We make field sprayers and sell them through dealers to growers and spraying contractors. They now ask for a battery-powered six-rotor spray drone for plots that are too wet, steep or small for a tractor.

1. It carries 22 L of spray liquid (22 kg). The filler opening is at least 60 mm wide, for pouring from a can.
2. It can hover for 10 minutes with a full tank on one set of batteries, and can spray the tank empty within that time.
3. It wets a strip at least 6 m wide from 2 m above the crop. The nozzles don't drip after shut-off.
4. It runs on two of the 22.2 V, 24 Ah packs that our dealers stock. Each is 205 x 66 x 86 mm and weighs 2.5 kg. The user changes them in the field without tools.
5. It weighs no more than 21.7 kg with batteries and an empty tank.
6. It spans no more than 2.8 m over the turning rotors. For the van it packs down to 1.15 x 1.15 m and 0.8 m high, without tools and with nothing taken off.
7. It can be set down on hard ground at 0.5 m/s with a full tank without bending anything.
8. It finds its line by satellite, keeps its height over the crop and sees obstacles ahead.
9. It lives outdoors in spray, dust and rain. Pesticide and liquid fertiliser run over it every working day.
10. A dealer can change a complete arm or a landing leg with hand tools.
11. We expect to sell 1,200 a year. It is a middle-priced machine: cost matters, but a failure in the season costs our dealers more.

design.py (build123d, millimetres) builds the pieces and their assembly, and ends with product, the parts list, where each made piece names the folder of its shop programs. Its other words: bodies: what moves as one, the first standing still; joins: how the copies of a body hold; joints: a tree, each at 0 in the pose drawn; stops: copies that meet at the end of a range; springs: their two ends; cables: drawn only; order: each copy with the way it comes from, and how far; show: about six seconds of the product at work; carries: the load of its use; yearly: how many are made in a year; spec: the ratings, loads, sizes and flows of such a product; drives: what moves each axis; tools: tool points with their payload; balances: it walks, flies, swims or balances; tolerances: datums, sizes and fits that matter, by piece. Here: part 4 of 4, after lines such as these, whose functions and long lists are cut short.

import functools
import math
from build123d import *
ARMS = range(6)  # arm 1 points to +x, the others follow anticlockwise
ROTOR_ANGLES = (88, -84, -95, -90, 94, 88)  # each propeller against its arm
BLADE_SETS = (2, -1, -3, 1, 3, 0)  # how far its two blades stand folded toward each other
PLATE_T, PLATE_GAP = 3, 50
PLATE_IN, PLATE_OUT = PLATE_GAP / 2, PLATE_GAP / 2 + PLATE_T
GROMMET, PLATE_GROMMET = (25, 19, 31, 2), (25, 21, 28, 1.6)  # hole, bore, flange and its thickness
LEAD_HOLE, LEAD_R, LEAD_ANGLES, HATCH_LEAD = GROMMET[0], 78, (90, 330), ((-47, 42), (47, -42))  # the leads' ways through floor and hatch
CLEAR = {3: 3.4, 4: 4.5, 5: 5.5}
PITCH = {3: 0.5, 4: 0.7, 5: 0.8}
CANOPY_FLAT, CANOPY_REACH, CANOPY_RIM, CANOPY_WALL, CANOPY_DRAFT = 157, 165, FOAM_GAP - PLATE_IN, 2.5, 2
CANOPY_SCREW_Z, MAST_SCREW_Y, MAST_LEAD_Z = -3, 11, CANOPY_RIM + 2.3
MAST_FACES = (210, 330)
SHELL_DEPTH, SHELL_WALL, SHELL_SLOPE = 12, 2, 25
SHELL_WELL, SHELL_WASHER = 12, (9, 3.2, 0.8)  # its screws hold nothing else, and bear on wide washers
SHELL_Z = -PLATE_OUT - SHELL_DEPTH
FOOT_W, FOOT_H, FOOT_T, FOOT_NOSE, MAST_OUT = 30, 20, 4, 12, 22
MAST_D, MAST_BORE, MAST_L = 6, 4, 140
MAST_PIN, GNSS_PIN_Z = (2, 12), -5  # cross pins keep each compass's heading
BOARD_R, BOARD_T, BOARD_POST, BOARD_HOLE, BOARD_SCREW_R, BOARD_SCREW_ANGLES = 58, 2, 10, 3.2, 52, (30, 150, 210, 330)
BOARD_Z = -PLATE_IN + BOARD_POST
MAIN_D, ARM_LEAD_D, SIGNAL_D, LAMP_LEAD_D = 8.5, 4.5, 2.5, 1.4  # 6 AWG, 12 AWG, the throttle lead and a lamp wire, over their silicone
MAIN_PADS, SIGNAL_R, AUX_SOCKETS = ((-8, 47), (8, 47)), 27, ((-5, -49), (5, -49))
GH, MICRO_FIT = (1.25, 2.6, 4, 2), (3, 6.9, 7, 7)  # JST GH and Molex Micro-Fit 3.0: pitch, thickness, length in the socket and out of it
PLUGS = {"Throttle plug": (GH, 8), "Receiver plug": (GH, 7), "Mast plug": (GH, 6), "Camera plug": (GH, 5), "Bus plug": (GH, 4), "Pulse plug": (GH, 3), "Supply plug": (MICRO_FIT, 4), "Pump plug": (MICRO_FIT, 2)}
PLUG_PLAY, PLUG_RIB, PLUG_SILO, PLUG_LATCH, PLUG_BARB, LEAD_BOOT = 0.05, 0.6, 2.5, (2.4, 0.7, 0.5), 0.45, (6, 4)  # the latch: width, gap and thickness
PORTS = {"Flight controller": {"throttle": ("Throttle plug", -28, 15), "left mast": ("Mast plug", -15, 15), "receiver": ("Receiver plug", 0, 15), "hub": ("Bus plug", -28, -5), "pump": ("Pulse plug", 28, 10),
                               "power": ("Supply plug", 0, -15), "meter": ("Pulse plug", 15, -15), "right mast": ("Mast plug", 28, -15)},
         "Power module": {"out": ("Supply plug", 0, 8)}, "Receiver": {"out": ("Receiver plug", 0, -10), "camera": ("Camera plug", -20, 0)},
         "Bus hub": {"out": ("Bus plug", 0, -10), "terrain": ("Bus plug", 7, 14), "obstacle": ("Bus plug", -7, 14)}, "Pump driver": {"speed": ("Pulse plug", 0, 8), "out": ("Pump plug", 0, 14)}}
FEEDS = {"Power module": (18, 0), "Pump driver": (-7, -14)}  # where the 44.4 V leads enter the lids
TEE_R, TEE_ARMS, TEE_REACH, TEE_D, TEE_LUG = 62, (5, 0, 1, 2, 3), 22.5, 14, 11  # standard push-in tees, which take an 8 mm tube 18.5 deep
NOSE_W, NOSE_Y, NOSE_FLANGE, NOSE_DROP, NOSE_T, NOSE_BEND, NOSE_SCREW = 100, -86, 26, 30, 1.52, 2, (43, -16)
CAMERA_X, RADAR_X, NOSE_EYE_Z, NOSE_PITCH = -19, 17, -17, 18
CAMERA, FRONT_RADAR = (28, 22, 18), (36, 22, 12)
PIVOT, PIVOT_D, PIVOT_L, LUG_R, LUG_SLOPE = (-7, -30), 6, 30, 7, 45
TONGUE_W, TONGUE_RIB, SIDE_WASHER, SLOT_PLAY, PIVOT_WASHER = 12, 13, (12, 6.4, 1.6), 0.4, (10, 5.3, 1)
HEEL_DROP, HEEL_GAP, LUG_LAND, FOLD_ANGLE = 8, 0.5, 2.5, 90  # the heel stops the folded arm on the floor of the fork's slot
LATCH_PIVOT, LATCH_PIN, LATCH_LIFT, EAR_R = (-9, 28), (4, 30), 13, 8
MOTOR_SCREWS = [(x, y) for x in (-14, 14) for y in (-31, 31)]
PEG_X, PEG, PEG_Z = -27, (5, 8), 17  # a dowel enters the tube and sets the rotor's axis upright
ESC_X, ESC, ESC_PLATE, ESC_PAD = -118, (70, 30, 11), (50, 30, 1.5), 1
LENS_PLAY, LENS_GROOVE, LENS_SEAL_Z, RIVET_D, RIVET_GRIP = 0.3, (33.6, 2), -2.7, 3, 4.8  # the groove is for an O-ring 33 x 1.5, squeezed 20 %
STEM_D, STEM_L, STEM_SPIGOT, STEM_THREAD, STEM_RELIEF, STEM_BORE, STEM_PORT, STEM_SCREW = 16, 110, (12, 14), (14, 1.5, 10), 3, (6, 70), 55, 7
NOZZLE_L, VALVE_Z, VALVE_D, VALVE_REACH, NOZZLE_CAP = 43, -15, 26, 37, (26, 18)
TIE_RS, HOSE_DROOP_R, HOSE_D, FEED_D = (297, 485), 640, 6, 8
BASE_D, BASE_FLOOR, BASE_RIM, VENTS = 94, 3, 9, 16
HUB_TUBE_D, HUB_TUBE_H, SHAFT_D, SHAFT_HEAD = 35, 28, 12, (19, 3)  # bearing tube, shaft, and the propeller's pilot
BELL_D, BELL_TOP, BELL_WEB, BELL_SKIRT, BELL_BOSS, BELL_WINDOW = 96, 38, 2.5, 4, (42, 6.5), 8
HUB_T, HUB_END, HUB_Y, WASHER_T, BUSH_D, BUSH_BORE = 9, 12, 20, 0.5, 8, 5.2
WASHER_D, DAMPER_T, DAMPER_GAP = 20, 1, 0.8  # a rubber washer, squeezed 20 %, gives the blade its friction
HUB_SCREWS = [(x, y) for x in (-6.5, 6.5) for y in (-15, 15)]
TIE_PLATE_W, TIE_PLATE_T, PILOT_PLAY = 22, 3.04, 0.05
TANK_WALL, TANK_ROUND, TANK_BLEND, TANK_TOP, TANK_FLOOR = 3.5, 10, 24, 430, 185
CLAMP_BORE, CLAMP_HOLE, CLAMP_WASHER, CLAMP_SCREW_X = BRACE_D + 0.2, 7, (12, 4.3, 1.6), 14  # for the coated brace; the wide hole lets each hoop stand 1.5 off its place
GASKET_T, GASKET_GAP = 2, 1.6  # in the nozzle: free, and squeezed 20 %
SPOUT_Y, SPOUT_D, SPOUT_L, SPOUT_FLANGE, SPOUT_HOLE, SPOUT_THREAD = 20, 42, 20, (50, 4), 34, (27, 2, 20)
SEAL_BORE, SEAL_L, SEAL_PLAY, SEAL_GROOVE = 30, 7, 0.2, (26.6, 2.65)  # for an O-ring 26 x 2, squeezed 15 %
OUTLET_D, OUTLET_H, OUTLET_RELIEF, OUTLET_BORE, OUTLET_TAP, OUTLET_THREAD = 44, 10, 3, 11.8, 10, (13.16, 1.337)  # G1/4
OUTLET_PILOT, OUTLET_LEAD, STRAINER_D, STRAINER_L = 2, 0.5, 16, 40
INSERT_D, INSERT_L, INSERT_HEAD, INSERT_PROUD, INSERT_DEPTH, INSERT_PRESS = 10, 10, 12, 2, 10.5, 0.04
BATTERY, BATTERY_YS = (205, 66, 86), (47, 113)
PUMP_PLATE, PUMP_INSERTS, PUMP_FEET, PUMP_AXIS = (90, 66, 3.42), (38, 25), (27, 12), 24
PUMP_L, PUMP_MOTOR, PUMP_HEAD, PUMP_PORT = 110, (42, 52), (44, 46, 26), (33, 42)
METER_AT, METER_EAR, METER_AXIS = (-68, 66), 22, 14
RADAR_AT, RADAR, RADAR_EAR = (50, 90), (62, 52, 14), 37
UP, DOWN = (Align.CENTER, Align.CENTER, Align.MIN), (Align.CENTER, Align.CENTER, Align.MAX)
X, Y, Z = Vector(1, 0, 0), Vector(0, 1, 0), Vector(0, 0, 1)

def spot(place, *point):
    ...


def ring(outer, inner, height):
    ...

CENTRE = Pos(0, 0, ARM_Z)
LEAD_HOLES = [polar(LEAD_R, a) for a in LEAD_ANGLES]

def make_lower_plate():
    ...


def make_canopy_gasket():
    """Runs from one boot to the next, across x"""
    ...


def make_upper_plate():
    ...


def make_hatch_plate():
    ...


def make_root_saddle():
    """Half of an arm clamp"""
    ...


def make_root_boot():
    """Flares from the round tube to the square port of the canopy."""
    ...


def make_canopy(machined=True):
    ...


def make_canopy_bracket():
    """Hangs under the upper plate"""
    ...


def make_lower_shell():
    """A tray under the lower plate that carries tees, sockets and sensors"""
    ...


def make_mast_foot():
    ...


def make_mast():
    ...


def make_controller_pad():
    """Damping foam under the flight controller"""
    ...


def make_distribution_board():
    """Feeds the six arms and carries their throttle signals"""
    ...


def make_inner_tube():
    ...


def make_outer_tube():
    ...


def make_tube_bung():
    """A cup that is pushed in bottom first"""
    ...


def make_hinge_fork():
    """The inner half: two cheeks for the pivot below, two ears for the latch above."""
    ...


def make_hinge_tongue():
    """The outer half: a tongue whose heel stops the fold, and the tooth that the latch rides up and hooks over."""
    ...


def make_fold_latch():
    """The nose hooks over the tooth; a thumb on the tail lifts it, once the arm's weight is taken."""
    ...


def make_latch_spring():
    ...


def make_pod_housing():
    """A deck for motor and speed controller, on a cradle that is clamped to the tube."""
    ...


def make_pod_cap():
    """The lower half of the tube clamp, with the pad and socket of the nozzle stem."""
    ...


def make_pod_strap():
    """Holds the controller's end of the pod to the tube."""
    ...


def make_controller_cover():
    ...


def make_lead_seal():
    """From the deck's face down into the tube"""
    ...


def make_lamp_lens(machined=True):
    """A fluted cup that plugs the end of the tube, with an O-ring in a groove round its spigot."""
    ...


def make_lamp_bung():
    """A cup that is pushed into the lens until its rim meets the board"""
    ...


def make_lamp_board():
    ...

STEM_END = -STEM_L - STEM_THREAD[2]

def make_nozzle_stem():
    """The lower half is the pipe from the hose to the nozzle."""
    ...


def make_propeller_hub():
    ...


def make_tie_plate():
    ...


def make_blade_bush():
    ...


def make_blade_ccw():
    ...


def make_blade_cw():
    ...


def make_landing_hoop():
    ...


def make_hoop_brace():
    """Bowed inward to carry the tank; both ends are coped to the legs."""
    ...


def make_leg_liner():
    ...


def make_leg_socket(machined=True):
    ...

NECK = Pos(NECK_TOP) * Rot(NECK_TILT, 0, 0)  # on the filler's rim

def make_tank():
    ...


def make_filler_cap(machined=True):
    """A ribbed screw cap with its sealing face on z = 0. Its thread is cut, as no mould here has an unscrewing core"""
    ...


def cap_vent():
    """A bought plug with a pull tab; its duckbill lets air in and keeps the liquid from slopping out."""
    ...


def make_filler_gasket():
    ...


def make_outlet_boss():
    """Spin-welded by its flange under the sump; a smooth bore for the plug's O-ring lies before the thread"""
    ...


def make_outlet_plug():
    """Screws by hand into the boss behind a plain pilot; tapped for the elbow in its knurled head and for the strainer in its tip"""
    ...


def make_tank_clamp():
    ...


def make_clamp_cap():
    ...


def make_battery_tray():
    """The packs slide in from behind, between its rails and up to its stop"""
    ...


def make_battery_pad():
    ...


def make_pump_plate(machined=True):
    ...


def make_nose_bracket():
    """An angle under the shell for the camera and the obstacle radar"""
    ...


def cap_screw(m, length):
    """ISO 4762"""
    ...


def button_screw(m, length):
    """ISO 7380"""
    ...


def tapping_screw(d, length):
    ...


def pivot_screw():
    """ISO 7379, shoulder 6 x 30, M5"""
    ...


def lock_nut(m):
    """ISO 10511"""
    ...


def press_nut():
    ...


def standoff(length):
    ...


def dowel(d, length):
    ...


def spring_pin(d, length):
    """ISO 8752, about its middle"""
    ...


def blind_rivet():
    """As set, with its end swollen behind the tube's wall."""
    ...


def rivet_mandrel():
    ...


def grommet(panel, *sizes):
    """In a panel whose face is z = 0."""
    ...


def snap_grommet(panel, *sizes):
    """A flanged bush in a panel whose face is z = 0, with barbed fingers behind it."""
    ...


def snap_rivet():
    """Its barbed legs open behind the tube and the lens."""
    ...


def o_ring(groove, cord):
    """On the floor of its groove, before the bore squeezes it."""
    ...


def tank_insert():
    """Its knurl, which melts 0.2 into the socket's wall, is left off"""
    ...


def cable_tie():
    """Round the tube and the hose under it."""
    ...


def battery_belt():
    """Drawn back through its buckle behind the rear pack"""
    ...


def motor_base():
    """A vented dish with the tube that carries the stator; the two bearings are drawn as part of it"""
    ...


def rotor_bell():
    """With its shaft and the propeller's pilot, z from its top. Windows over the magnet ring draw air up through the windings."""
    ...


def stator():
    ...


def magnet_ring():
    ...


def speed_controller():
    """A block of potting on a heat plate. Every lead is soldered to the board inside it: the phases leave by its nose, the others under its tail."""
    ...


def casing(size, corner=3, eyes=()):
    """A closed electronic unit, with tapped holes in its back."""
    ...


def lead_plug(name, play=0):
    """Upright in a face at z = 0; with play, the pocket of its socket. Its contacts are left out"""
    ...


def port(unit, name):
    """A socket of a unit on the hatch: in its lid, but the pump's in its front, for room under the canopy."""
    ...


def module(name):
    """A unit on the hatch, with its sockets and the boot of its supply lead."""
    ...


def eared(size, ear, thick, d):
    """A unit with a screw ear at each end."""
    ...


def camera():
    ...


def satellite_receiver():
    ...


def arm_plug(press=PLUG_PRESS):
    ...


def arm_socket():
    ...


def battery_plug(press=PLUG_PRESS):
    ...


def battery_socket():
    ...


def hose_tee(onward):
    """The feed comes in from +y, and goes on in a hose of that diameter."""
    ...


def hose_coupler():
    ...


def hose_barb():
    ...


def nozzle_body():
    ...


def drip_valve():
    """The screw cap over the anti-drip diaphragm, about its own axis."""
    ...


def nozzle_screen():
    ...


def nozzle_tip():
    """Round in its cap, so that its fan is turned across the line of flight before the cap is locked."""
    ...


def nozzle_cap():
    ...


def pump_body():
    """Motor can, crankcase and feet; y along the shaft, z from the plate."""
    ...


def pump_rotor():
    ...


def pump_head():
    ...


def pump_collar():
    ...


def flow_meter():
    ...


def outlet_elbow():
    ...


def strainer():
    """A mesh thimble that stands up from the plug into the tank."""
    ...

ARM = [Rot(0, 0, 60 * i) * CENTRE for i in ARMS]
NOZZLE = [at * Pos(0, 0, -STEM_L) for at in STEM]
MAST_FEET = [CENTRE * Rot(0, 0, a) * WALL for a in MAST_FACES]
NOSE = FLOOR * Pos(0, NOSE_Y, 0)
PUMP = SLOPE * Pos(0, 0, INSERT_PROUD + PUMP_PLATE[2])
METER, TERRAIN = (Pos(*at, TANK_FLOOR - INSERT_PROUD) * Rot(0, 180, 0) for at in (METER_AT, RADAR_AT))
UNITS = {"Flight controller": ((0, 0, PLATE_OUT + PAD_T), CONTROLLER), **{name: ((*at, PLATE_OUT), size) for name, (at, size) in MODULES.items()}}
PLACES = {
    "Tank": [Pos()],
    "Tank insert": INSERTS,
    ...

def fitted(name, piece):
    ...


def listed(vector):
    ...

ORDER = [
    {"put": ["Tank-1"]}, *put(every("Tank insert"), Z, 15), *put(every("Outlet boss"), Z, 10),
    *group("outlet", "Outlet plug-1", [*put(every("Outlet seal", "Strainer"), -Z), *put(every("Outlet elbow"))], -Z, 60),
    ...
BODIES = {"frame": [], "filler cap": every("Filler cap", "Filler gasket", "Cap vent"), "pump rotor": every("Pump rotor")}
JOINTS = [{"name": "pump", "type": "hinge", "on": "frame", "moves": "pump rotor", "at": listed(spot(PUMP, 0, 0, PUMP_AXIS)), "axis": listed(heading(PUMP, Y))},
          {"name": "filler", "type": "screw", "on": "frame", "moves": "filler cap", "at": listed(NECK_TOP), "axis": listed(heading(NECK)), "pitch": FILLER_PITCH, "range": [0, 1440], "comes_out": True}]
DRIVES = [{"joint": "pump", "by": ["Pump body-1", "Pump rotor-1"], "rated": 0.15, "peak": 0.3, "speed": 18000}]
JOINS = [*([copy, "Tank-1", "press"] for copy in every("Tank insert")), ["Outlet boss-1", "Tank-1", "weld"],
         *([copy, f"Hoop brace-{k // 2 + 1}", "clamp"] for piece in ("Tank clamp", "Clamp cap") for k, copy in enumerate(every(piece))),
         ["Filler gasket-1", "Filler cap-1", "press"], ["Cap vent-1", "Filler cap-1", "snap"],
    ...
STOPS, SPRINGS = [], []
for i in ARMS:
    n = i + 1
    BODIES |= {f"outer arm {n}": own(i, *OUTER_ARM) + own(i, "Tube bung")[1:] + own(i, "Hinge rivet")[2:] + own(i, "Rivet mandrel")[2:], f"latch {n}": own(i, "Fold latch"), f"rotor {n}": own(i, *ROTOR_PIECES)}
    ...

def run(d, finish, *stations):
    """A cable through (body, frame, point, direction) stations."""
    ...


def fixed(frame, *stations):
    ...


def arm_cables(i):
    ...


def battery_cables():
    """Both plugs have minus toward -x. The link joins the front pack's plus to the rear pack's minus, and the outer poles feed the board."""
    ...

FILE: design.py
def body_cables():
    board, world = BOARD_Z + BOARD_T, Pos()
    (left, right), floor = HATCH_LEAD, LEAD_HOLES[1]

    def lid(unit, name):
        """Where a lead leaves its plug, or a unit's supply lead its boot."""
        at, size = UNITS[unit]
        if name == "in":
            return Vector(at) + Vector(*FEEDS[unit], size[2] + LEAD_BOOT[1])
        return spot(Pos(at) * port(unit, name), 0, 0, PLUGS[PORTS[unit][name][0]][0][3])

    def arch(start, end, rise):
        """Up from one point, over, and down to another."""
        start, end = Vector(start), Vector(end)
        middle, way = (start + end) / 2, end - start
        return fixed(CENTRE, (start, Z), ((middle.X, middle.Y, max(start.Z, end.Z) + rise), (way.X, way.Y, 0)), (end, -Z))

    def to_unit(grommet, dx, dy, *plug):
        """Up through a grommet in the hatch to a plug."""
        at = (grommet[0] + dx, grommet[1] + dy)
        return [*fixed(CENTRE, ((*at, PLATE_IN - 3), Z)), *arch((*at, PLATE_OUT + 12), lid(*plug), 9)]

    def from_unit(grommet, dx, dy, *plug):
        """From a plug down through a grommet in the hatch, and out through the front one in the floor."""
        at = (grommet[0] + dx, grommet[1] + dy)
        across = [((dx, 10 + dy, 14), (1, -0.7, 0)), ((50 + dx, -26 + dy, 8), (1, -0.7, -0.6))] if grommet == left else []
        start = fixed(CENTRE, (lid(*plug), -Y)) if plug == ("Pump driver", "out") else arch(lid(*plug), (*at, PLATE_OUT + 12), 9)
        return [*start, *fixed(CENTRE, ((*at, PLATE_IN), -Z), *across, *(((floor[0] + dx, floor[1] + dy, z), -Z) for z in (4 - PLATE_IN, SHELL_Z - 4)))]

    controller = "Flight controller"
    cables = [
        run(4, "white plastic", *fixed(CENTRE, ((0, 0, board + 6), Z), ((-24, 20, 4), (-1, 0.9, 0.3))), *to_unit(left, 5, -3, controller, "throttle")),
        run(3.5, "red plastic", *fixed(CENTRE, ((*AUX_SOCKETS[0], board + 10), Z)), *to_unit(right, -4, -5, "Power module", "in")),
        run(3.5, "red plastic", *fixed(CENTRE, ((*AUX_SOCKETS[1], board + 10), Z)), *to_unit(right, 1, 6, "Pump driver", "in")),
        *(run(3, "black plastic", *arch(lid(controller, name), lid(*plug), 9))
          for name, plug in (("power", ("Power module", "out")), ("receiver", ("Receiver", "out")), ("hub", ("Bus hub", "out")), ("pump", ("Pump driver", "speed"))))]
    beside = MAST_OUT - (MAST_D + SIGNAL_D) / 2
    for foot, face, grommet, dx, name in zip(MAST_FEET, MAST_FACES, HATCH_LEAD, (4, -6), ("left mast", "right mast")):  # down the mast, round the foot and in under the canopy's rim
        cables.append(run(SIGNAL_D, "black plastic", *fixed(foot, ((beside - 5, 0, MAST_L - FOOT_H / 2 - 1), -Z), ((beside, 0, MAST_L - 45), -Z), ((beside, 0, 40), -Z), ((MAST_OUT / 2, FOOT_NOSE / 2, FOOT_H / 2), -Z), ((MAST_OUT / 2, FOOT_NOSE / 2, -5), -Z)),
                          *fixed(CENTRE * Rot(0, 0, face), ((CANOPY_FLAT + 3, 0, MAST_LEAD_Z), -X), ((CANOPY_FLAT - 8, 0, MAST_LEAD_Z), -X), ((75, 0, 8), -X)), *to_unit(grommet, dx, 3, controller, name)))
    flank = lambda shift: fixed(world, ((120 + shift, -100, TANK_TOP + 16), (0.6, -0.8, -0.5)), ((143 + shift, -141, 385), (0.2, -0.3, -1)), ((143 + shift, -140, 320), (-0.1, 0.3, -1)), ((126 + shift, -116, 258), (-0.3, 0.5, -1)))
    cables += [
        run(5, "black rubber", *from_unit(right, 5, -2, "Pump driver", "out"), *flank(0), *fixed(PUMP, ((PUMP_MOTOR[0] / 2 + 40, -25, PUMP_AXIS), -X), ((PUMP_MOTOR[0] / 2, -30, PUMP_AXIS), -X))),
        run(3, "black rubber", *from_unit(left, 0, -5, "Bus hub", "terrain"), *flank(5), *fixed(world, ((118, -20, TANK_FLOOR - 8), (-0.6, 1, -0.2)), ((RADAR_AT[0], RADAR_AT[1] - RADAR[1] / 2, TANK_FLOOR - 9), Y))),
        run(3, "black rubber", *from_unit(right, -1, 0, controller, "meter"), *flank(9), *fixed(world, ((118, -35, TANK_FLOOR - 10), (-1, 1, -0.2)), ((0, -20, TANK_FLOOR - 10), (-1, 0.2, 0)), ((METER_AT[0] + 11, METER_AT[1] - 18, TANK_FLOOR - 8), Y))),
        run(3, "black rubber", *from_unit(left, -5, -2, "Bus hub", "obstacle"), *fixed(NOSE, ((58, -2, -20), (-0.3, -1, 0)), ((RADAR_X + FRONT_RADAR[0] / 2, -8, NOSE_EYE_Z), -X))),
        run(2.5, "black rubber", *from_unit(left, -2, 5, "Receiver", "camera"), *fixed(NOSE, ((-10, 17, -NOSE_DROP - 6), -X), ((-52, 4, -NOSE_DROP), (-0.3, -1, 0.5)), ((CAMERA_X - CAMERA[0] / 2, -10, NOSE_EYE_Z), X)))]
    hose = lambda *stations: run(FEED_D, "#d8d4cc plastic", *stations)
    pump_port = lambda s: (s * (PUMP_PORT[1] - 6), PUMP_PORT[0] + 5, PUMP_AXIS)
    cables += [
        hose(*fixed(PLACES["Outlet elbow"][0], ((18, 0, 15.5), X)), *fixed(world, ((-5, 100, 148), (-0.3, 1, 0.2)), ((-40, 135, 162), -X)), *fixed(METER, ((0, 28, METER_AXIS), -Y))),
        hose(*fixed(METER, ((0, -28, METER_AXIS), -Y)), *fixed(world, ((-82, -40, 178), (-0.6, -1, 0.3)), ((-165, -122, 222), (-0.2, -1, 0.5))), *fixed(PUMP, (pump_port(-1), X))),
        hose(*fixed(PUMP, (pump_port(1), X)), *fixed(world, ((104, -155, 285), (0.2, -0.4, 1)), ((98, -167, 378), (-0.2, 0.1, 1)), ((62, -132, TANK_TOP + 14), (-0.6, 1, 0.4)), ((-10, -77, 508), Z)),
             *fixed(ARM[TEE_ARMS[0]], ((TEE_R, 5 - TEE_REACH, TEE_Z), Y))),
        *(hose(*fixed(ARM[a], ((TEE_R, TEE_REACH - 5, TEE_Z), Y)), *fixed(ARM[b], ((TEE_R, 5 - TEE_REACH, TEE_Z), Y))) for a, b in zip(TEE_ARMS, TEE_ARMS[1:]))]
    return cables


TEE_Z = SHELL_Z - TEE_D / 2 - 0.5
SPIN = {f"rotor {i + 1}": -1440 if i % 2 else 1440 for i in ARMS}
STOWED = {f"blade {i + 1}{letter}": math.copysign(90, s * ROTOR_ANGLES[i]) - s * BLADE_SETS[i] for i in ARMS for letter, s in (("a", 1), ("b", -1))}


def all_arms(joint, value):
    return {f"{joint} {i + 1}": value for i in ARMS}


# ================================================================ pieces
def made(name, material, finish, **more):
    return {name: {"folder": name.lower().replace(" ", "_"), "material": material, "finish": finish, **more}}


def bought(name, what, finish=None, material=None, grams=None, **more):
    return {name: {"bought": what, **{key: value for key, value in (("finish", finish), ("material", material), ("grams", grams)) if value}, **more}}


def thread(male, d, pitch, start, end):
    return {"male": male, "d": d, "pitch": pitch, "from": listed(start), "to": listed(end)}


CARBON, BLACK, ANODISED, BLUE = "#25272c plastic", "#1c1d21 paint", "black anodised", "#1f6fd0 plastic"
LAMINATE, DIE_CAST, ALLOY, NYLON = "phenolic laminate", "aluminium A380", "aluminium 6061-T6", "PA6-GF30"
MOTOR = "brushless outrunner motor 8318, 100 KV, 44.4 V, 80 A, sensorless, with sealed bearings"
BLIND_RIVET = "blind rivet 3.2 x 8, dome, aluminium, grip 3.5 to 5"
PUMP_UNIT = "diaphragm pump with brushless motor, 12 V 60 W, 5 L/min, 0.4 MPa, 8 mm ports"
NOZZLE_UNIT = "spray nozzle with anti-drip valve, screen and 110 degree fan tip, 0.4 L/min at 0.3 MPa"
EYE_THREADS = [thread(False, 3, 0.5, (s * NOSE_PITCH / 2, 0, 0), (s * NOSE_PITCH / 2, 0, 6)) for s in (-1, 1)]
STAINLESS_SCREWS = {
    "ISO7380 M3x6": ("Board screw", "Camera screw", "Canopy screw"), "ISO7380 M3x8": ("Hatch screw", "Post screw", "Board post screw", "Bracket screw", "Pump screw", "Saddle foot screw"),
    "ISO7380 M3x12": ("Keeper screw", "Strap screw"), "ISO7380 M3x10": ("Stem screw", "Mast foot screw", "Shell screw"),
    "ISO7380 M4x16": ("Clamp cap screw",), "ISO7380 M4x25": ("Tank clamp screw",), "ISO7380 M4x10": ("Leg screw", "Tray screw", "Motor screw"), "ISO7380 M4x12": ("Pump plate screw", "Sensor screw"), "ISO4762 M4x60": ("Saddle screw",),
    "ISO4762 M3x25": ("Hub screw",), "ISO4762 M4x16": ("Pod clamp screw",), "ISO4762 M4x35": ("Leg bolt",), "ISO4762 M5x20": ("Blade screw",),
    "ISO10511 M4": ("Leg nut",), "ISO10511 M5": ("Pivot nut",), "ISO7089 M5": ("Pivot washer",), "ISO2338 4x30": ("Latch pin",), "ISO2338 5x8": ("Pod dowel",),
    "TAPPING 2.9x13": ("Floor screw",), "TAPPING 2.9x9.5": ("Nose screw",), "ISO7380 M3x20": ("Cover screw",), "TAPPING 2.2x6.5": ("Lamp screw",), "CLINCH M4": ("Saddle nut",)}
PIECES = {
    **made("Lower plate", LAMINATE, CARBON), **made("Upper plate", LAMINATE, CARBON), **made("Hatch plate", LAMINATE, CARBON), **made("Canopy gasket", "foam", "black foam"),
    **made("Root saddle", ALLOY, ANODISED), **made("Root boot", "rubber EPDM", "#25272c rubber"), **made("Canopy", "ASA", BLUE), **made("Lower shell", "ASA", BLUE), **made("Canopy bracket", "aluminium 6063-T6", ANODISED),
    **made("Mast foot", "aluminium 6063-T6", ANODISED), **made("Mast", LAMINATE, CARBON), **made("Controller pad", "foam", "black foam"), **made("Distribution board", "FR4", "black"),
    **made("Inner tube", LAMINATE, CARBON), **made("Outer tube", LAMINATE, CARBON), **made("Hinge fork", ALLOY, ANODISED), **made("Hinge tongue", ALLOY, ANODISED), **made("Fold latch", ALLOY, ANODISED),
    **made("Tube bung", "rubber EPDM", "black rubber"),
    **made("Latch spring", "stainless steel 304", "stainless steel"), **made("Pod housing", ALLOY, ANODISED), **made("Pod cap", ALLOY, ANODISED), **made("Pod strap", NYLON, CARBON), **made("Controller cover", NYLON, CARBON),
    **made("Lamp lens", "PC", "#d9dadd plastic"), **made("Lamp board", "FR4", "white"), **made("Lead seal", "rubber EPDM", "black rubber"), **made("Lamp bung", "rubber EPDM", "black rubber"),
    **made("Nozzle stem", ALLOY, ANODISED, threads=[thread(True, *STEM_THREAD[:2], (0, 0, -STEM_L - STEM_RELIEF), (0, 0, STEM_END))]),
    **made("Propeller hub", ALLOY, ANODISED), **made("Tie plate", ALLOY, ANODISED), **made("Blade bush", "stainless steel 303", "stainless steel"), **made("Blade CCW", NYLON, CARBON), **made("Blade CW", NYLON, CARBON),
    **made("Landing hoop", ALLOY, BLACK), **made("Hoop brace", ALLOY, BLACK), **made("Leg liner", ALLOY, "aluminium"), **made("Leg socket", DIE_CAST, BLACK), **made("Tank clamp", "aluminium 6063-T6", ANODISED),
    **made("Clamp cap", "aluminium 6063-T6", ANODISED),
    **made("Tank", "HDPE", "#d5d6dc plastic"), **made("Filler cap", "PP", "#1f7fe0 plastic"),
    **made("Outlet boss", "HDPE", "#d5d6dc plastic", threads=[thread(False, *SPOUT_THREAD[:2], (0, 0, -SEAL_L - 0.5), (0, 0, -SPOUT_L - TANK_WALL))]),
    **made("Outlet plug", "acetal (POM)", "white plastic", threads=[thread(True, *SPOUT_THREAD[:2], (0, 0, -SEAL_L - OUTLET_RELIEF), (0, 0, OUTLET_LEAD - SPOUT_THREAD[2]))]),
    **made("Filler gasket", "foam", "black foam"), **made("Battery tray", "aluminium 5052-H32", ANODISED), **made("Battery pad", "rubber EPDM", "black rubber"),
    **made("Pump plate", "aluminium 5052-H32", ANODISED), **made("Nose bracket", "aluminium 5052-H32", ANODISED),
    **{name: {"bought": size, "finish": "stainless steel"} for size, names in STAINLESS_SCREWS.items() for name in names},
    **bought("Pivot screw", "shoulder screw 6 x 30, M5, ISO 7379, class 12.9, zinc flake", "zinc steel", "alloy steel 42CrMo4", 10, threads=[thread(True, 5, 0.8, (0, 0, -PIVOT_L), (0, 0, -PIVOT_L - 9.5))]),
    **bought("Hinge rivet", BLIND_RIVET, "aluminium", "aluminium AlMg3.5", 0.19, set=True), **bought("Rivet mandrel", BLIND_RIVET, "zinc steel", "mild steel", 0.22),
    **bought("Side washer", "NYLON M6", "black plastic"),
    **bought("Mast pin", "spring pin ISO 8752 2 x 12, stainless", "stainless steel", "stainless spring steel", 0.2),
    **bought("Hatch post", "hexagon standoff M3 x 50, female-female, 5.5 across flats, aluminium", ANODISED, "aluminium", 3.3, threads=[thread(False, 3, 0.5, (0, 0, a), (0, 0, b)) for a, b in ((0, 8), (PLATE_GAP, PLATE_GAP - 8))]),
    **bought("Board post", "hexagon standoff M3 x 10, female-female, 5.5 across flats, brass", "brass", "brass", 1.6, threads=[thread(False, 3, 0.5, (0, 0, 0), (0, 0, BOARD_POST))]),
    **bought("Tank insert", "blind knurled heat-set insert M4 with head, 10 x 12, stainless", "stainless steel", "stainless steel", 6.5, threads=[thread(False, 4, 0.7, (0, 0, INSERT_PROUD), (0, 0, INSERT_PROUD - INSERT_DEPTH))]),
    **bought("Tank clamp washer", "heavy washer DIN 7349, 4.3 x 12 x 1.6, stainless", "stainless steel", "stainless steel", 1.2), **bought("Outlet seal", "O-ring 26 x 2, FKM", "black rubber", "rubber FKM", 0.5),
    **bought("Shell washer", "large washer ISO 7093 M3, 9 x 0.8, stainless", "stainless steel", "stainless steel", 0.35),
    **bought("Grommet", "rubber grommet for a 25 mm hole, 25 x 19, 2 mm panel", "black rubber", "rubber EPDM", 2.5, flexible=True),
    **bought("Plate grommet", "nylon snap grommet for a 25 mm hole, 25 x 21, 3 mm panel", "black plastic", "PA6", 1.2, flexible=True),
    **bought("Lens rivet", "removable nylon snap rivet 3 mm, grip 4.8", "black plastic", "PA6", 0.1, flexible=True),
    **bought("Lens seal", "O-ring 33 x 1.5", "black rubber", "rubber EPDM", 0.2),
    **bought("Blade washer", "ptfe washer 8.2 x 20 x 0.5", "white plastic", "PTFE", 0.3), **bought("Blade damper", "rubber washer 8.2 x 20 x 1, EPDM 70 Shore A", "black rubber", "rubber EPDM", 0.3),
    **bought("Thermal pad", "thermal pad 50 x 30 x 1, adhesive", "grey rubber", "silicone", 3.3),
    **bought("Inner hose tie", "cable tie 200 x 4", "black plastic", "PA6", 0.8, flexible=True), **bought("Outer hose tie", "cable tie 200 x 4", "black plastic", "PA6", 0.8, flexible=True),
    **bought("Battery strap", "hook and loop cinch strap 20 x 700 with buckle", "black fabric", "fabric", 18, flexible=True),
    **bought("Motor base", MOTOR, ANODISED, "aluminium with steel bearings", 135, threads=[thread(False, 4, PITCH[4], (x, y, 0), (x, y, BASE_RIM)) for x, y in MOTOR_SCREWS]),
    **bought("Rotor bell", MOTOR, ANODISED, "aluminium with a steel shaft", 118, threads=[thread(False, 3, PITCH[3], (x, y, 0), (x, y, -BELL_BOSS[1])) for x, y in HUB_SCREWS]),
    **bought("Motor stator", MOTOR, "copper", "copper on silicon steel", 400), **bought("Magnet ring", MOTOR, ANODISED, "steel with neodymium magnets", 190),
    **bought("Speed controller", "field-oriented speed controller, 12S, 80 A, potted to IP67 with its flying leads (12 AWG, throttle, 12 V), on a heat plate", "black plastic", "epoxy", 60),
    **bought("Pump body", PUMP_UNIT, "black plastic", "aluminium", 210), **bought("Pump rotor", PUMP_UNIT, "steel", "steel", 90), **bought("Pump head", PUMP_UNIT, "#33353c plastic", "PP", 60), **bought("Pump collar", PUMP_UNIT, "#2a7fd0 plastic", "acetal", 3),
    **bought("Nozzle body", NOZZLE_UNIT, "#33353c plastic", "PP", 10, threads=[thread(False, *STEM_THREAD[:2], (0, 0, 0), (0, 0, -STEM_THREAD[2] - 0.5))]), **bought("Drip valve", NOZZLE_UNIT, "#33353c plastic", "PP", 4),
    **bought("Nozzle gasket", NOZZLE_UNIT, "black rubber", "rubber FKM", 0.3), **bought("Nozzle screen", NOZZLE_UNIT, "stainless steel", "stainless steel", 1), **bought("Nozzle tip", NOZZLE_UNIT, "#e0c020 plastic", "acetal", 1), **bought("Nozzle cap", NOZZLE_UNIT, "#e0c020 plastic", "acetal", 4),
    **bought("Hose barb", "hose barb M5 with captive seal ring, for 6 x 4 hose, 10 bar", "stainless steel", "stainless steel", 2, threads=[thread(True, 5, 0.8, (0, 0, 0), (0, 0, -4))]),
    **bought("Hose coupler", "push-in coupler for 6 mm hose", "#1d2450 plastic", "acetal", 4), **bought("Hose tee", "push-in tee 8-6-8 mm with screw lug", "black plastic", "acetal", 8),
    **bought("End tee", "push-in reducing tee 8-6-6 mm with screw lug", "black plastic", "acetal", 8),
    **{name: {"bought": f"latching plug JST GH, {ways} pins, 1 A a pin" if family == GH else f"latching plug Molex Micro-Fit 3.0, {ways} pins, 8.5 A a pin", "finish": "white plastic" if family == GH else "black plastic",
              "material": "PA6", "grams": 0.2 if family == GH else 0.8} for name, (family, ways) in PLUGS.items()},
    **bought("Outlet elbow", "push-in elbow G1/4, 8 mm tube, 10 bar", "black plastic", "acetal", 20, threads=[thread(True, *OUTLET_THREAD, (0, 0, 0), (0, 0, -7))]),
    **bought("Cap vent", "one-way duckbill vent plug for a 6 mm hole, silicone, opens at 0.3 kPa", "#b9c4dc rubber", "silicone", 1),
    **bought("Strainer", "suction strainer G1/4, 50 mesh", "stainless steel", "stainless steel", 12, threads=[thread(True, *OUTLET_THREAD, (0, 0, 0), (0, 0, 7))]), **bought("Flow meter", "turbine flow meter 0.2 to 6 L/min, 5 V pulses, 8 mm ports", "white plastic", "acetal", 35),
    **bought("Battery", "lithium polymer battery 6S 22.2 V 24 Ah with protection and thermistor", "#2b2d33 plastic", "lithium polymer", 2500),
    **bought("Arm socket", "XT60PW board socket, 60 A", "yellow plastic", "PA6", 4), **bought("Arm plug", "XT60 plug, 60 A", "yellow plastic", "PA6", 4),
    **bought("Battery socket", "anti-spark battery socket for 6 AWG, 180 A, 400 A peak, with screw ears", "black plastic", "PA6", 24), **bought("Battery plug", "anti-spark battery plug for 6 AWG, 180 A, 400 A peak", "yellow plastic", "PA6", 19),
    **bought("Flight controller", "flight controller 5 V 3 W with inertial sensors and barometer", "#2b2d33 plastic", "aluminium", 90), **bought("Power module", "power module 60 V to 5 V 3 A and 12 V 2 A, with battery voltage signal and XT30 supply lead", "#2b2d33 plastic", "ABS", 40),
    **bought("Receiver", "2.4 GHz control, telemetry and video receiver, 5 V", "#2b2d33 plastic", "ABS", 55), **bought("Bus hub", "CAN bus hub, 12 V", "#2b2d33 plastic", "ABS", 20),
    **bought("Pump driver", "pump driver 15 to 60 V in, 12 V 6 A out, with XT30 supply lead", "#2b2d33 plastic", "aluminium", 72), **bought("Satellite receiver", "GNSS receiver with compass, 5 V", "white plastic", "ASA", 40),
    **bought("Camera", "forward camera 12 V", "black plastic", "ABS", 25, threads=EYE_THREADS), **bought("Obstacle radar", "77 GHz obstacle radar 12 V", "black plastic", "ABS", 30, threads=EYE_THREADS),
    **bought("Terrain radar", "24 GHz terrain radar 12 V", "#2b2d33 plastic", "ABS", 80),
}

if __name__ == "__main__":
    assembly = Compound(children=[
        *fitted("Tank", make_tank()),  # Tank
        *fitted("Tank insert", tank_insert()),  # Tank insert
        *fitted("Filler cap", make_filler_cap()),  # Filler cap
        *fitted("Filler gasket", make_filler_gasket()),  # Filler gasket
        *fitted("Cap vent", cap_vent()),  # Cap vent
        *fitted("Outlet plug", make_outlet_plug()),  # Outlet plug
        *fitted("Outlet boss", make_outlet_boss()),  # Outlet boss
        *fitted("Outlet seal", o_ring(SEAL_GROOVE[0], 2)),  # Outlet seal
        *fitted("Strainer", strainer()),  # Strainer
        *fitted("Outlet elbow", outlet_elbow()),  # Outlet elbow
        *fitted("Pump plate", make_pump_plate()),  # Pump plate
        *fitted("Pump plate screw", button_screw(4, 12)),  # Pump plate screw
        *fitted("Pump body", pump_body()),  # Pump body
        *fitted("Pump rotor", pump_rotor()),  # Pump rotor
        *fitted("Pump head", pump_head()),  # Pump head
        *fitted("Pump collar", pump_collar()),  # Pump collar
        *fitted("Pump screw", button_screw(3, 8)),  # Pump screw
        *fitted("Flow meter", flow_meter()),  # Flow meter
        *fitted("Terrain radar", eared(RADAR, RADAR_EAR, 3, CLEAR[5])),  # Terrain radar
        *fitted("Sensor screw", button_screw(4, 12)),  # Sensor screw
        *fitted("Battery tray", make_battery_tray()),  # Battery tray
        *fitted("Tray screw", button_screw(4, 10)),  # Tray screw
        *fitted("Battery pad", make_battery_pad()),  # Battery pad
        *fitted("Battery", casing(BATTERY, 5)),  # Battery
        *fitted("Battery strap", battery_belt()),  # Battery strap
        *fitted("Landing hoop", make_landing_hoop()),  # Landing hoop
        *fitted("Hoop brace", make_hoop_brace()),  # Hoop brace
        *fitted("Leg liner", make_leg_liner()),  # Leg liner
        *fitted("Tank clamp", make_tank_clamp()),  # Tank clamp
        *fitted("Clamp cap", make_clamp_cap()),  # Clamp cap
        *fitted("Clamp cap screw", button_screw(4, 16)),  # Clamp cap screw
        *fitted("Tank clamp washer", ring(*CLAMP_WASHER)),  # Tank clamp washer
        *fitted("Tank clamp screw", button_screw(4, 25)),  # Tank clamp screw
        *fitted("Leg socket", make_leg_socket()),  # Leg socket
        *fitted("Leg bolt", cap_screw(4, 35)),  # Leg bolt
        *fitted("Leg nut", lock_nut(4)),  # Leg nut
        *fitted("Leg screw", button_screw(4, 10)),  # Leg screw
        *fitted("Lower plate", make_lower_plate()),  # Lower plate
        *fitted("Upper plate", make_upper_plate()),  # Upper plate
        *fitted("Hatch plate", make_hatch_plate()),  # Hatch plate
        *fitted("Saddle nut", press_nut()),  # Saddle nut
        *fitted("Root saddle", make_root_saddle()),  # Root saddle
        *fitted("Saddle foot screw", button_screw(3, 8)),  # Saddle foot screw
        *fitted("Saddle screw", cap_screw(4, 60)),  # Saddle screw
        *fitted("Keeper screw", button_screw(3, 12)),  # Keeper screw
        *fitted("Hatch post", standoff(PLATE_GAP)),  # Hatch post
        *fitted("Post screw", button_screw(3, 8)),  # Post screw
        *fitted("Hatch screw", button_screw(3, 8)),  # Hatch screw
        *fitted("Lower shell", make_lower_shell()),  # Lower shell
        *fitted("Shell washer", ring(*SHELL_WASHER)),  # Shell washer
        *fitted("Shell screw", button_screw(3, 10)),  # Shell screw
        *fitted("Grommet", grommet(SHELL_WALL, *GROMMET)),  # Grommet
        *fitted("Plate grommet", snap_grommet(PLATE_T, *PLATE_GROMMET)),  # Plate grommet
        *fitted("Board post", standoff(BOARD_POST)),  # Board post
        *fitted("Board post screw", button_screw(3, 8)),  # Board post screw
        *fitted("Board screw", button_screw(3, 6)),  # Board screw
        *fitted("Distribution board", make_distribution_board()),  # Distribution board
        *fitted("Arm socket", arm_socket()),  # Arm socket
        *fitted("Arm plug", arm_plug()),  # Arm plug
        *fitted("Hose tee", hose_tee(FEED_D)),  # Hose tee
        *fitted("End tee", hose_tee(HOSE_D)),  # End tee
        *fitted("Battery socket", battery_socket()),  # Battery socket
        *fitted("Battery plug", battery_plug()),  # Battery plug
        *fitted("Floor screw", tapping_screw(2.9, 13)),  # Floor screw
        *fitted("Nose bracket", make_nose_bracket()),  # Nose bracket
        *fitted("Nose screw", tapping_screw(2.9, 9.5)),  # Nose screw
        *fitted("Camera", camera()),  # Camera
        *fitted("Obstacle radar", casing(FRONT_RADAR, eyes=(-NOSE_PITCH / 2, NOSE_PITCH / 2))),  # Obstacle radar
        *fitted("Camera screw", button_screw(3, 6)),  # Camera screw
        *fitted("Controller pad", make_controller_pad()),  # Controller pad
        *fitted("Flight controller", module("Flight controller")),  # Flight controller
        *fitted("Power module", module("Power module")),  # Power module
        *fitted("Receiver", module("Receiver")),  # Receiver
        *fitted("Bus hub", module("Bus hub")),  # Bus hub
        *fitted("Pump driver", module("Pump driver")),  # Pump driver
        *fitted("Throttle plug", lead_plug("Throttle plug")),  # Throttle plug
        *fitted("Receiver plug", lead_plug("Receiver plug")),  # Receiver plug
        *fitted("Mast plug", lead_plug("Mast plug")),  # Mast plug
        *fitted("Camera plug", lead_plug("Camera plug")),  # Camera plug
        *fitted("Bus plug", lead_plug("Bus plug")),  # Bus plug
        *fitted("Pulse plug", lead_plug("Pulse plug")),  # Pulse plug
        *fitted("Supply plug", lead_plug("Supply plug")),  # Supply plug
        *fitted("Pump plug", lead_plug("Pump plug")),  # Pump plug
        *fitted("Canopy gasket", make_canopy_gasket()),  # Canopy gasket
        *fitted("Canopy bracket", make_canopy_bracket()),  # Canopy bracket
        *fitted("Bracket screw", button_screw(3, 8)),  # Bracket screw
        *fitted("Canopy", make_canopy()),  # Canopy
        *fitted("Canopy screw", button_screw(3, 6)),  # Canopy screw
        *fitted("Mast foot", make_mast_foot()),  # Mast foot
        *fitted("Mast foot screw", button_screw(3, 10)),  # Mast foot screw
        *fitted("Mast", make_mast()),  # Mast
        *fitted("Mast pin", spring_pin(*MAST_PIN)),  # Mast pin
        *fitted("Satellite receiver", satellite_receiver()),  # Satellite receiver
        *fitted("Inner tube", make_inner_tube()),  # Inner tube
        *fitted("Tube bung", make_tube_bung()),  # Tube bung
        *fitted("Root boot", make_root_boot()),  # Root boot
        *fitted("Hinge fork", make_hinge_fork()),  # Hinge fork
        *fitted("Hinge rivet", blind_rivet()),  # Hinge rivet
        *fitted("Rivet mandrel", rivet_mandrel()),  # Rivet mandrel
        *fitted("Pivot screw", pivot_screw()),  # Pivot screw
        *fitted("Side washer", ring(*SIDE_WASHER)),  # Side washer
        *fitted("Pivot washer", ring(*PIVOT_WASHER)),  # Pivot washer
        *fitted("Pivot nut", lock_nut(5)),  # Pivot nut
        *fitted("Fold latch", make_fold_latch()),  # Fold latch
        *fitted("Latch pin", dowel(*LATCH_PIN)),  # Latch pin
        *fitted("Latch spring", make_latch_spring()),  # Latch spring
        *fitted("Inner hose tie", cable_tie()),  # Inner hose tie
        *fitted("Hinge tongue", make_hinge_tongue()),  # Hinge tongue
        *fitted("Outer tube", make_outer_tube()),  # Outer tube
        *fitted("Outer hose tie", cable_tie()),  # Outer hose tie

        *fitted("Pod housing", make_pod_housing()),  # Pod housing
        *fitted("Pod dowel", dowel(*PEG)),  # Pod dowel
        *fitted("Pod cap", make_pod_cap()),  # Pod cap
        *fitted("Pod clamp screw", cap_screw(4, 16)),  # Pod clamp screw
        *fitted("Pod strap", make_pod_strap()),  # Pod strap
        *fitted("Strap screw", button_screw(3, 12)),  # Strap screw
        *fitted("Thermal pad", Box(*ESC_PLATE[:2], ESC_PAD, align=UP)),  # Thermal pad
        *fitted("Speed controller", speed_controller()),  # Speed controller
        *fitted("Controller cover", make_controller_cover()),  # Controller cover
        *fitted("Cover screw", button_screw(3, 20)),  # Cover screw
        *fitted("Lead seal", make_lead_seal()),  # Lead seal
        *fitted("Lamp lens", make_lamp_lens()),  # Lamp lens
        *fitted("Lens seal", o_ring(LENS_GROOVE[0], 1.5)),  # Lens seal
        *fitted("Lens rivet", snap_rivet()),  # Lens rivet
        *fitted("Lamp bung", make_lamp_bung()),  # Lamp bung
        *fitted("Lamp board", make_lamp_board()),  # Lamp board
        *fitted("Lamp screw", tapping_screw(2.2, 6.5)),  # Lamp screw
        *fitted("Nozzle stem", make_nozzle_stem()),  # Nozzle stem
        *fitted("Stem screw", button_screw(3, 10)),  # Stem screw
        *fitted("Hose barb", hose_barb()),  # Hose barb
        *fitted("Hose coupler", hose_coupler()),  # Hose coupler
        *fitted("Nozzle body", nozzle_body()),  # Nozzle body
        *fitted("Nozzle gasket", ring(12.5, STEM_BORE[0], GASKET_T)),  # Nozzle gasket
        *fitted("Drip valve", drip_valve()),  # Drip valve
        *fitted("Nozzle screen", nozzle_screen()),  # Nozzle screen
        *fitted("Nozzle tip", nozzle_tip()),  # Nozzle tip
        *fitted("Nozzle cap", nozzle_cap()),  # Nozzle cap
        *fitted("Motor base", motor_base()),  # Motor base
        *fitted("Motor screw", button_screw(4, 10)),  # Motor screw
        *fitted("Motor stator", stator()),  # Motor stator
        *fitted("Magnet ring", magnet_ring()),  # Magnet ring
        *fitted("Rotor bell", rotor_bell()),  # Rotor bell
        *fitted("Propeller hub", make_propeller_hub()),  # Propeller hub
        *fitted("Hub screw", cap_screw(3, 25)),  # Hub screw
        *fitted("Blade bush", make_blade_bush()),  # Blade bush
        *fitted("Blade washer", ring(WASHER_D, BUSH_D + 0.2, WASHER_T)),  # Blade washer
        *fitted("Blade damper", ring(WASHER_D, BUSH_D + 0.2, DAMPER_T)),  # Blade damper
        *fitted("Tie plate", make_tie_plate()),  # Tie plate
        *fitted("Blade screw", cap_screw(5, 20)),  # Blade screw
        *fitted("Blade CCW", make_blade_ccw()),  # Blade CCW
        *fitted("Blade CW", make_blade_cw()),  # Blade CW
    ])

# The propeller's seat is held closer than the shop's general tolerance.
TOLERANCES = {
    "Propeller hub": {"general": "ISO 2768-mK", "features": [{"at": [(SHAFT_HEAD[0] + PILOT_PLAY) / 2, 0, SHAFT_HEAD[1] / 2], "size": "H7"}]},
}

# Supply: two 22.2 V 24 Ah packs in series give 44.4 V, 138 A in hover at 46 kg and 380 A for seconds, through the anti-spark sockets and 6 AWG leads to the varnished distribution board.
#   The packs carry their own protection; the flight circuit has no fuse, the two auxiliary outlets have 5 A each on the board.
#   44.4 V: six speed controllers (23 A each in hover, 60 A peak; XT60 and 12 AWG through the arm), the power module and the pump driver (each by its own fast lead and XT30 plug).
#   The speed controllers have no terminals: all their leads are soldered and potted in.
#   12 V 6 A from the pump driver: pump. 12 V 1 A from each speed controller: its lamp.
#   5 V 3 A and 12 V 2 A from the power module, through the flight controller's ports: 5 V for itself, receiver, satellite receivers and flow meter;
#   12 V for the radars (by the bus hub) and the camera (by the receiver). Their sixteen plugs latch, and none enters a socket of another voltage.
# Each motor has three 12 AWG phase leads (28 A in hover, 63 A peak) from its own controller, soldered to the winding's tails under glue-lined sleeves, and no sensor;
#   throttle comes from the flight controller through the board.
# The drives stop on the hand controller's disarm command or on loss of throttle; pulling a battery plug isolates everything.
# The leads are sealed with silicone in the floor's two bushes. The motors come balanced, and the blades are paired by weight
# Screws into metal threads get medium thread lock, except those next to ASA and PC, which it crazes; the posts' screws are locked, and cure before the shell goes on.
# Stowed blades are tied together in foam holders, which are not part of the aircraft.
product = {
    "name": "Six-rotor 22 L agricultural spray drone",
    "yearly": 1200,
    "pieces": PIECES,
    "bodies": BODIES,
    "joins": JOINS,
    "joints": JOINTS,
    "stops": STOPS,
    "springs": SPRINGS,
    "drives": DRIVES,
    "tools": [{"on": "Tank-1", "at": [0, 0, TANK_FLOOR], "payload_kg": 22}],  # the payload is the liquid in the tank
    "balances": True,
    "cables": [*(cable for i in ARMS for cable in arm_cables(i)), *battery_cables(), *body_cables()],
    "order": ORDER,
    "tolerances": TOLERANCES,
    "carries": [{"on": ["Tank-1"], "newtons": 216}],
    "spec": {"grams": 21700, "size": [None, None, 730], "volts": 44.4, "watts": 6100, "run_hours": 0.17, "use": "outdoor, wet", "rpm": 3200,
             "flows": [{"of": "water", "bar": 0, "in": listed(spot(NECK, 0, 0, -20)), "out": listed(spot(PLACES["Outlet elbow"][0], 20, 0, 15.5)), "bore": 5},
                       {"of": "water", "bar": 3, "in": listed(spot(PLACES["Hose barb"][0], 0, 0, 10)), "out": listed(spot(NOZZLE[0], 0, 0, -NOZZLE_L - 7)), "bore": 2}]},
    "show": [
        {"move": {**SPIN, "pump": 2880}, "seconds": 2.5, "steady": True},
        {"move": STOWED, "seconds": 0.6},
        {"move": all_arms("latch", LATCH_LIFT), "seconds": 0.3},
        {"move": all_arms("fold", FOLD_ANGLE), "seconds": 1.1},
        {"move": all_arms("fold", 0), "seconds": 1.1},
        {"move": all_arms("latch", 0), "seconds": 0.3},
        {"move": dict.fromkeys(STOWED, 0), "seconds": 0.6}],
}
